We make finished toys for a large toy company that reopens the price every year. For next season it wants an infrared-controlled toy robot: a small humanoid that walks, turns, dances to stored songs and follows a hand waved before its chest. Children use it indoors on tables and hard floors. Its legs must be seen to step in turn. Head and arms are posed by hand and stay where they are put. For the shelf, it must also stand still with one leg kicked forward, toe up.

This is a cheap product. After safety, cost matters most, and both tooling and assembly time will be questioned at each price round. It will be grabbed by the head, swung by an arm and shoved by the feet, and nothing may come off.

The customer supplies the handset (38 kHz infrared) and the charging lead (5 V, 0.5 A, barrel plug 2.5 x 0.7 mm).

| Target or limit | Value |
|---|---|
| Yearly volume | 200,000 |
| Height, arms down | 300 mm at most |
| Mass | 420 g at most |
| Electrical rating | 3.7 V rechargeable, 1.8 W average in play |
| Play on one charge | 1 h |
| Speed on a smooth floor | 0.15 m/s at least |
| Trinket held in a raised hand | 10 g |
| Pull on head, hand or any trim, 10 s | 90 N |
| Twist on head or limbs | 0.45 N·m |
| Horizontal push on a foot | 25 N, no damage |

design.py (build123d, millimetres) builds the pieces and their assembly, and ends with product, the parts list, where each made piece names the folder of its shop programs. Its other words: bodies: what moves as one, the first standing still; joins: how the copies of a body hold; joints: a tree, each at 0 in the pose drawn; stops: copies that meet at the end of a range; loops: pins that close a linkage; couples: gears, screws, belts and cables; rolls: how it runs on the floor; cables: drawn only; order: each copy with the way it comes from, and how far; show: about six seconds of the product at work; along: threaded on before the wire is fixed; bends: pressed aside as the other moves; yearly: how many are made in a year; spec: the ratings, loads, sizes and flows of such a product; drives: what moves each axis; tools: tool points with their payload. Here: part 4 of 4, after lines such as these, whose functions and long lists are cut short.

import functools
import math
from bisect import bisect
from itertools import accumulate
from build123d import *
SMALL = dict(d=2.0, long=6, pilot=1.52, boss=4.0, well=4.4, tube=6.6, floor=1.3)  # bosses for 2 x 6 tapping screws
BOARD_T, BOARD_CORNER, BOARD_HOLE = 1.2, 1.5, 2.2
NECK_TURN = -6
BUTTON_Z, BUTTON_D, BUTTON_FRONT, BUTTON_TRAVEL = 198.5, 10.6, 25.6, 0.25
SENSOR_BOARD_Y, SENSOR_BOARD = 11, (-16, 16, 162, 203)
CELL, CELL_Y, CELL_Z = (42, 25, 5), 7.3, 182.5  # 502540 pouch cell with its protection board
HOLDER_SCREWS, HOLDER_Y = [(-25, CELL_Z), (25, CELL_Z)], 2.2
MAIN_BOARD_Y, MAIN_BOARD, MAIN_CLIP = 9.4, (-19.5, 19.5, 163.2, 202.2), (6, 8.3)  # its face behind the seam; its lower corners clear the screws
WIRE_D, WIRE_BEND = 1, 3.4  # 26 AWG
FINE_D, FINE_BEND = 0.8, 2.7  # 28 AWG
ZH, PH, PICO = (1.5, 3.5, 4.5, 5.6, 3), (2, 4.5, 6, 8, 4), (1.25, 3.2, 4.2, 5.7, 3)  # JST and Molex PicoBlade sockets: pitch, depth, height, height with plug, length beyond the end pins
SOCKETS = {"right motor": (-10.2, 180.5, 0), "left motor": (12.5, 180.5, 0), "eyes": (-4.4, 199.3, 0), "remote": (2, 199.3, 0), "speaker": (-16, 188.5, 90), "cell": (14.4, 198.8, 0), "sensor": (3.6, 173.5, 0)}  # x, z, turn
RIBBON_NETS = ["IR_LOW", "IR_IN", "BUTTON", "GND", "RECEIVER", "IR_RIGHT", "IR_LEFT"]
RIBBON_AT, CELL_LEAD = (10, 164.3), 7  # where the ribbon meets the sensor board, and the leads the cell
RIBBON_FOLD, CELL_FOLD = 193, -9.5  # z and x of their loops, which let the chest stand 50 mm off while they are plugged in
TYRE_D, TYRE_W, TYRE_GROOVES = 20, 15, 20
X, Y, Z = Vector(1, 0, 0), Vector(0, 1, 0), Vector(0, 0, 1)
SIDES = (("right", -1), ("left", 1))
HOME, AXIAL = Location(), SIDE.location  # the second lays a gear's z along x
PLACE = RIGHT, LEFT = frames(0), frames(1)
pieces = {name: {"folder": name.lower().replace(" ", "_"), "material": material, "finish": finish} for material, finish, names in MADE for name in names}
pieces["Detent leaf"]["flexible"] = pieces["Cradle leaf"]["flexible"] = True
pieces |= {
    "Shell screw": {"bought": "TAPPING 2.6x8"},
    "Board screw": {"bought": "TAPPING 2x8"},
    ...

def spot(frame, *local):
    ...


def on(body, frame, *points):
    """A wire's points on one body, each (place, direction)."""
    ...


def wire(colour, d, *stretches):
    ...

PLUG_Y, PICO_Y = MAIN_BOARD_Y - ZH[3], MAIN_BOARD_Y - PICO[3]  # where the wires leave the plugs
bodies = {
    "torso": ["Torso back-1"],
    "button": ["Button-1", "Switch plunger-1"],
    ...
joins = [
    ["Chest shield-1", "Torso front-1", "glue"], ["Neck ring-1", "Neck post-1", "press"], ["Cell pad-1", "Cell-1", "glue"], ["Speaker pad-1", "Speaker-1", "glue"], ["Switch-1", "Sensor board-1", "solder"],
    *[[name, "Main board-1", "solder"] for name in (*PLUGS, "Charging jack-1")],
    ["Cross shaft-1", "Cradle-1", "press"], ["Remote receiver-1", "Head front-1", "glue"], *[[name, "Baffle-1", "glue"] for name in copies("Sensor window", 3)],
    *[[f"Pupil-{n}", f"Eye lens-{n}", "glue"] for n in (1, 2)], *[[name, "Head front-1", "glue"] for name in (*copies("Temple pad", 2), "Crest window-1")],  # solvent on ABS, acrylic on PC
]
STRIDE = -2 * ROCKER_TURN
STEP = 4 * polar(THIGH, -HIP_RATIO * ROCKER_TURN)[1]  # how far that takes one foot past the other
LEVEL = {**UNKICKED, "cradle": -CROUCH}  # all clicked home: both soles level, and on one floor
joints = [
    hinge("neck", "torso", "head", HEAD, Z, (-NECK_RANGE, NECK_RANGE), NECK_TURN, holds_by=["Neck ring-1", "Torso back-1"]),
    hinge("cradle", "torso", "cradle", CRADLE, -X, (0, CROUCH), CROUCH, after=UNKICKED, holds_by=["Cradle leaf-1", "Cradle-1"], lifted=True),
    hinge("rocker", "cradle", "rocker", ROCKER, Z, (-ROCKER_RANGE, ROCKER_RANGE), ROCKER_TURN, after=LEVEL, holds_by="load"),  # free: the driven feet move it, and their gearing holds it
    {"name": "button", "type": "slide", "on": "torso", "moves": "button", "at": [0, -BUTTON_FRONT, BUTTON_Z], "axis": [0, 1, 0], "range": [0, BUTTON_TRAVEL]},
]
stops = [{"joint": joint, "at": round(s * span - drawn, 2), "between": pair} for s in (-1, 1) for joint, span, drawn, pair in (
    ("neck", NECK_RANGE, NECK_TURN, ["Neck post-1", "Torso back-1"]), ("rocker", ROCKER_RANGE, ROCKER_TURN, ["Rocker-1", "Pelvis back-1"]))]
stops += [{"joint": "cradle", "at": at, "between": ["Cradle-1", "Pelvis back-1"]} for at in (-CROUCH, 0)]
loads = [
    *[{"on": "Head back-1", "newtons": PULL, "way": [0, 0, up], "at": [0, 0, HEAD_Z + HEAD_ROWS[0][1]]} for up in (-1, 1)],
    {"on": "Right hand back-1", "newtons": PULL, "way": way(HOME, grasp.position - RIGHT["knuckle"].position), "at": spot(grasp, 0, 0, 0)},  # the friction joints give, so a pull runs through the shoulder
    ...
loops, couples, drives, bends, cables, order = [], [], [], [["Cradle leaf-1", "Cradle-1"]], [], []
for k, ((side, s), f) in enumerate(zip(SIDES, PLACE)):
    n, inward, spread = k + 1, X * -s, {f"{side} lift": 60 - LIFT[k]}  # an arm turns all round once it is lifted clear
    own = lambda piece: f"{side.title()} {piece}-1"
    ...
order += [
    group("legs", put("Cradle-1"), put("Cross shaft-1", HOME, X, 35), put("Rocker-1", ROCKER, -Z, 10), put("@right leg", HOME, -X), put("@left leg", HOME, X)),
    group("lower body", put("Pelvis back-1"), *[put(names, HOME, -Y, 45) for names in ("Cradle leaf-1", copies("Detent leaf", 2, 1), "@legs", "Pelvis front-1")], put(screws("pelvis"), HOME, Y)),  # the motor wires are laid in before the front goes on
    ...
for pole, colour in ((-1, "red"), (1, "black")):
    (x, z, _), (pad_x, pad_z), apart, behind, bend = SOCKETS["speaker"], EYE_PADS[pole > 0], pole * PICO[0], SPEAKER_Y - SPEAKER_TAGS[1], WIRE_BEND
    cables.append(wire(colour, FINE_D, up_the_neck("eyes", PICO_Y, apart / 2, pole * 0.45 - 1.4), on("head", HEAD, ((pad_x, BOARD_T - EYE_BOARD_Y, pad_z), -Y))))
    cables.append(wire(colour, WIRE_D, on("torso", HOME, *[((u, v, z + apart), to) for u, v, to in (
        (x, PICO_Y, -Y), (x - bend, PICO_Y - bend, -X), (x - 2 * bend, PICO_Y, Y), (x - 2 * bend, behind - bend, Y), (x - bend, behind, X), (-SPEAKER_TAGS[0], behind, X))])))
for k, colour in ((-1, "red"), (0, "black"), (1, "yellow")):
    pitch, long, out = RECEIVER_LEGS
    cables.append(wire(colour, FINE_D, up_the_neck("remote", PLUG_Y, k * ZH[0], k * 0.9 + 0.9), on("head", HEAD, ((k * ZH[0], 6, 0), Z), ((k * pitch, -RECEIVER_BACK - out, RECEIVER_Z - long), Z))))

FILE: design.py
for k, colour in ((-1, "red"), (0, "black"), (1, "white")):  # the cell's lead is folded above the holder
    (x, z, _), y, top, bend = SOCKETS["cell"], CELL[2] / 2 - CELL_Y - k * 1.1, CELL_Z + CELL[1] / 2, WIRE_BEND
    x += k * PH[0]
    cables.append(wire(colour, WIRE_D, on(
        "torso", HOME, ((CELL_LEAD, y, top), Z), ((CELL_LEAD - bend, y, top + bend), -X), ((CELL_FOLD, y, top + bend), -X), ((CELL_FOLD - bend, y, top + 2 * bend), Z), ((CELL_FOLD, y, top + 3 * bend), X),
        ((x - 9, y, top + 3 * bend), X), ((x - 1.6, y + 0.6, z + 3), (0.7, 0.5, -0.8)), ((x, MAIN_BOARD_Y - PH[3], z), Y))))
for k in range(len(RIBBON_NETS)):  # the ribbon is folded behind the holder
    (x, z, _), (end_x, end_z), apart, bend, y = SOCKETS["sensor"], RIBBON_AT, (k - len(RIBBON_NETS) // 2) * ZH[0], FINE_BEND, SMALL["floor"] - HOLDER_Y + 0.5
    x, end_x = x + apart, end_x + apart
    cables.append(wire("grey", FINE_D, on(
        "torso", HOME, ((x, PLUG_Y, z), -Y), ((x, PLUG_Y - bend, z + bend), Z), ((x, y + 2 * bend, RIBBON_FOLD), Z), ((x, y + bend, RIBBON_FOLD + bend), -Y), ((x, y, RIBBON_FOLD), -Z),
        ((end_x, y, end_z + bend), -Z), ((end_x, y - bend, end_z), -Y), ((end_x, BOARD_T - SENSOR_BOARD_Y, end_z), -Y))))


def travel(*feet):
    """The wheels' angles once the right and the left foot have gone so many millimetres."""
    return {f"{side} front wheel": round(360 * mm / (math.pi * TYRE_D)) for (side, _), mm in zip(SIDES, feet)}


product = {
    "name": "Walking and dancing toy robot",
    "yearly": 200000,
    "pieces": pieces,
    "bodies": bodies,
    "joins": joins,
    "joints": joints,
    "loops": loops,
    "stops": stops,
    "couples": couples,
    "bends": bends,
    "drives": drives,
    "tools": [{"on": f"{side.title()} palm-1", "at": spot(f["hand"], 0, 0, -18), "payload_kg": 0.01} for (side, _), f in zip(SIDES, PLACE)],
    "rolls": {"along": [0, -1, 0], "wheels": [["right front wheel", "Tyre-1"], ["right rear wheel", "Tyre-2"]], "driven_by": "right front wheel"},
    # Cell rail: 3.7 V from the cell through the 2 A fuse, 0.5 A on average and 1.4 A at most.
    # Charge rail: 5 V 0.3 A from the jack, through a resettable fuse and past a clamp, to the charger, which stops when the cell's thermistor (the lead's third wire) is outside 0 to 45 C.
    # The microcontroller reads the charger's state, holds the motors off on the cord, and warns of a flat cell.
    # Motors: one bridge of the driver each, by two 26 AWG wires from a ZH plug. It limits a stalled motor to 0.47 A and 1 W; the speed is ramped over 0.5 s. No brakes, encoders or fans.
    # Speaker: transistor on the main board, two wires from a 3-way PicoBlade plug. Eye lamps: transistor on the main board, two wires up the neck from a 2-way one. Remote receiver in the crest: the microcontroller, three wires up the neck. The handset is left out.
    # Three infrared emitters, the gesture receiver and the button: the microcontroller, by the 7-way ribbon. The button sends it to sleep: both receivers and the driver go off, and the wheels run free.
    # Hot melt anchors each soldered lead beside its joint, and the motor wires have 8 mm of slack in the thigh
    "cables": cables,
    "order": order,
    "show": [
        {"light": True, "move": {**LEVEL, "button": BUTTON_TRAVEL, "rocker": 0, "neck": -NECK_TURN}, "seconds": 0.8},
        {"move": {**LEVEL, "button": 0, "rocker": STRIDE, **travel(STEP, 0), "right swing": 60, "left swing": -60, "neck": 30}, "seconds": 1},
        {"move": {**LEVEL, "rocker": 0, **travel(55, 55), "right swing": 0, "left swing": 0, "neck": -20}, "seconds": 1},
        {"move": {**LEVEL, "rocker": STRIDE / 2, **travel(150, 150 - STEP / 2), "right lift": 40, "left lift": 60, "right elbow": -40, "left elbow": -35, "neck": 6}, "seconds": 1.4},
        {"move": {**LEVEL, "rocker": STRIDE / 2, **travel(0, -STEP / 2), "right swing": 120, "left swing": 60, "right lift": 0, "left lift": 20, "right elbow": 0, "left elbow": 0, "right twist": 30, "left twist": 30, "right wrist": 90, "left wrist": 90}, "seconds": 1.4},
        {"move": travel(0, 0) | {name: 0 for name in ("rocker", "cradle", "left kick", "right kick", "neck", "right swing", "left swing", "left lift", "right twist", "left twist", "right wrist", "left wrist")}, "seconds": 1},
    ],
    "spec": {"size": [None, None, 265], "grams": 348, "volts": 3.7, "watts": 1.8, "run_hours": 1, "loads": loads},
}
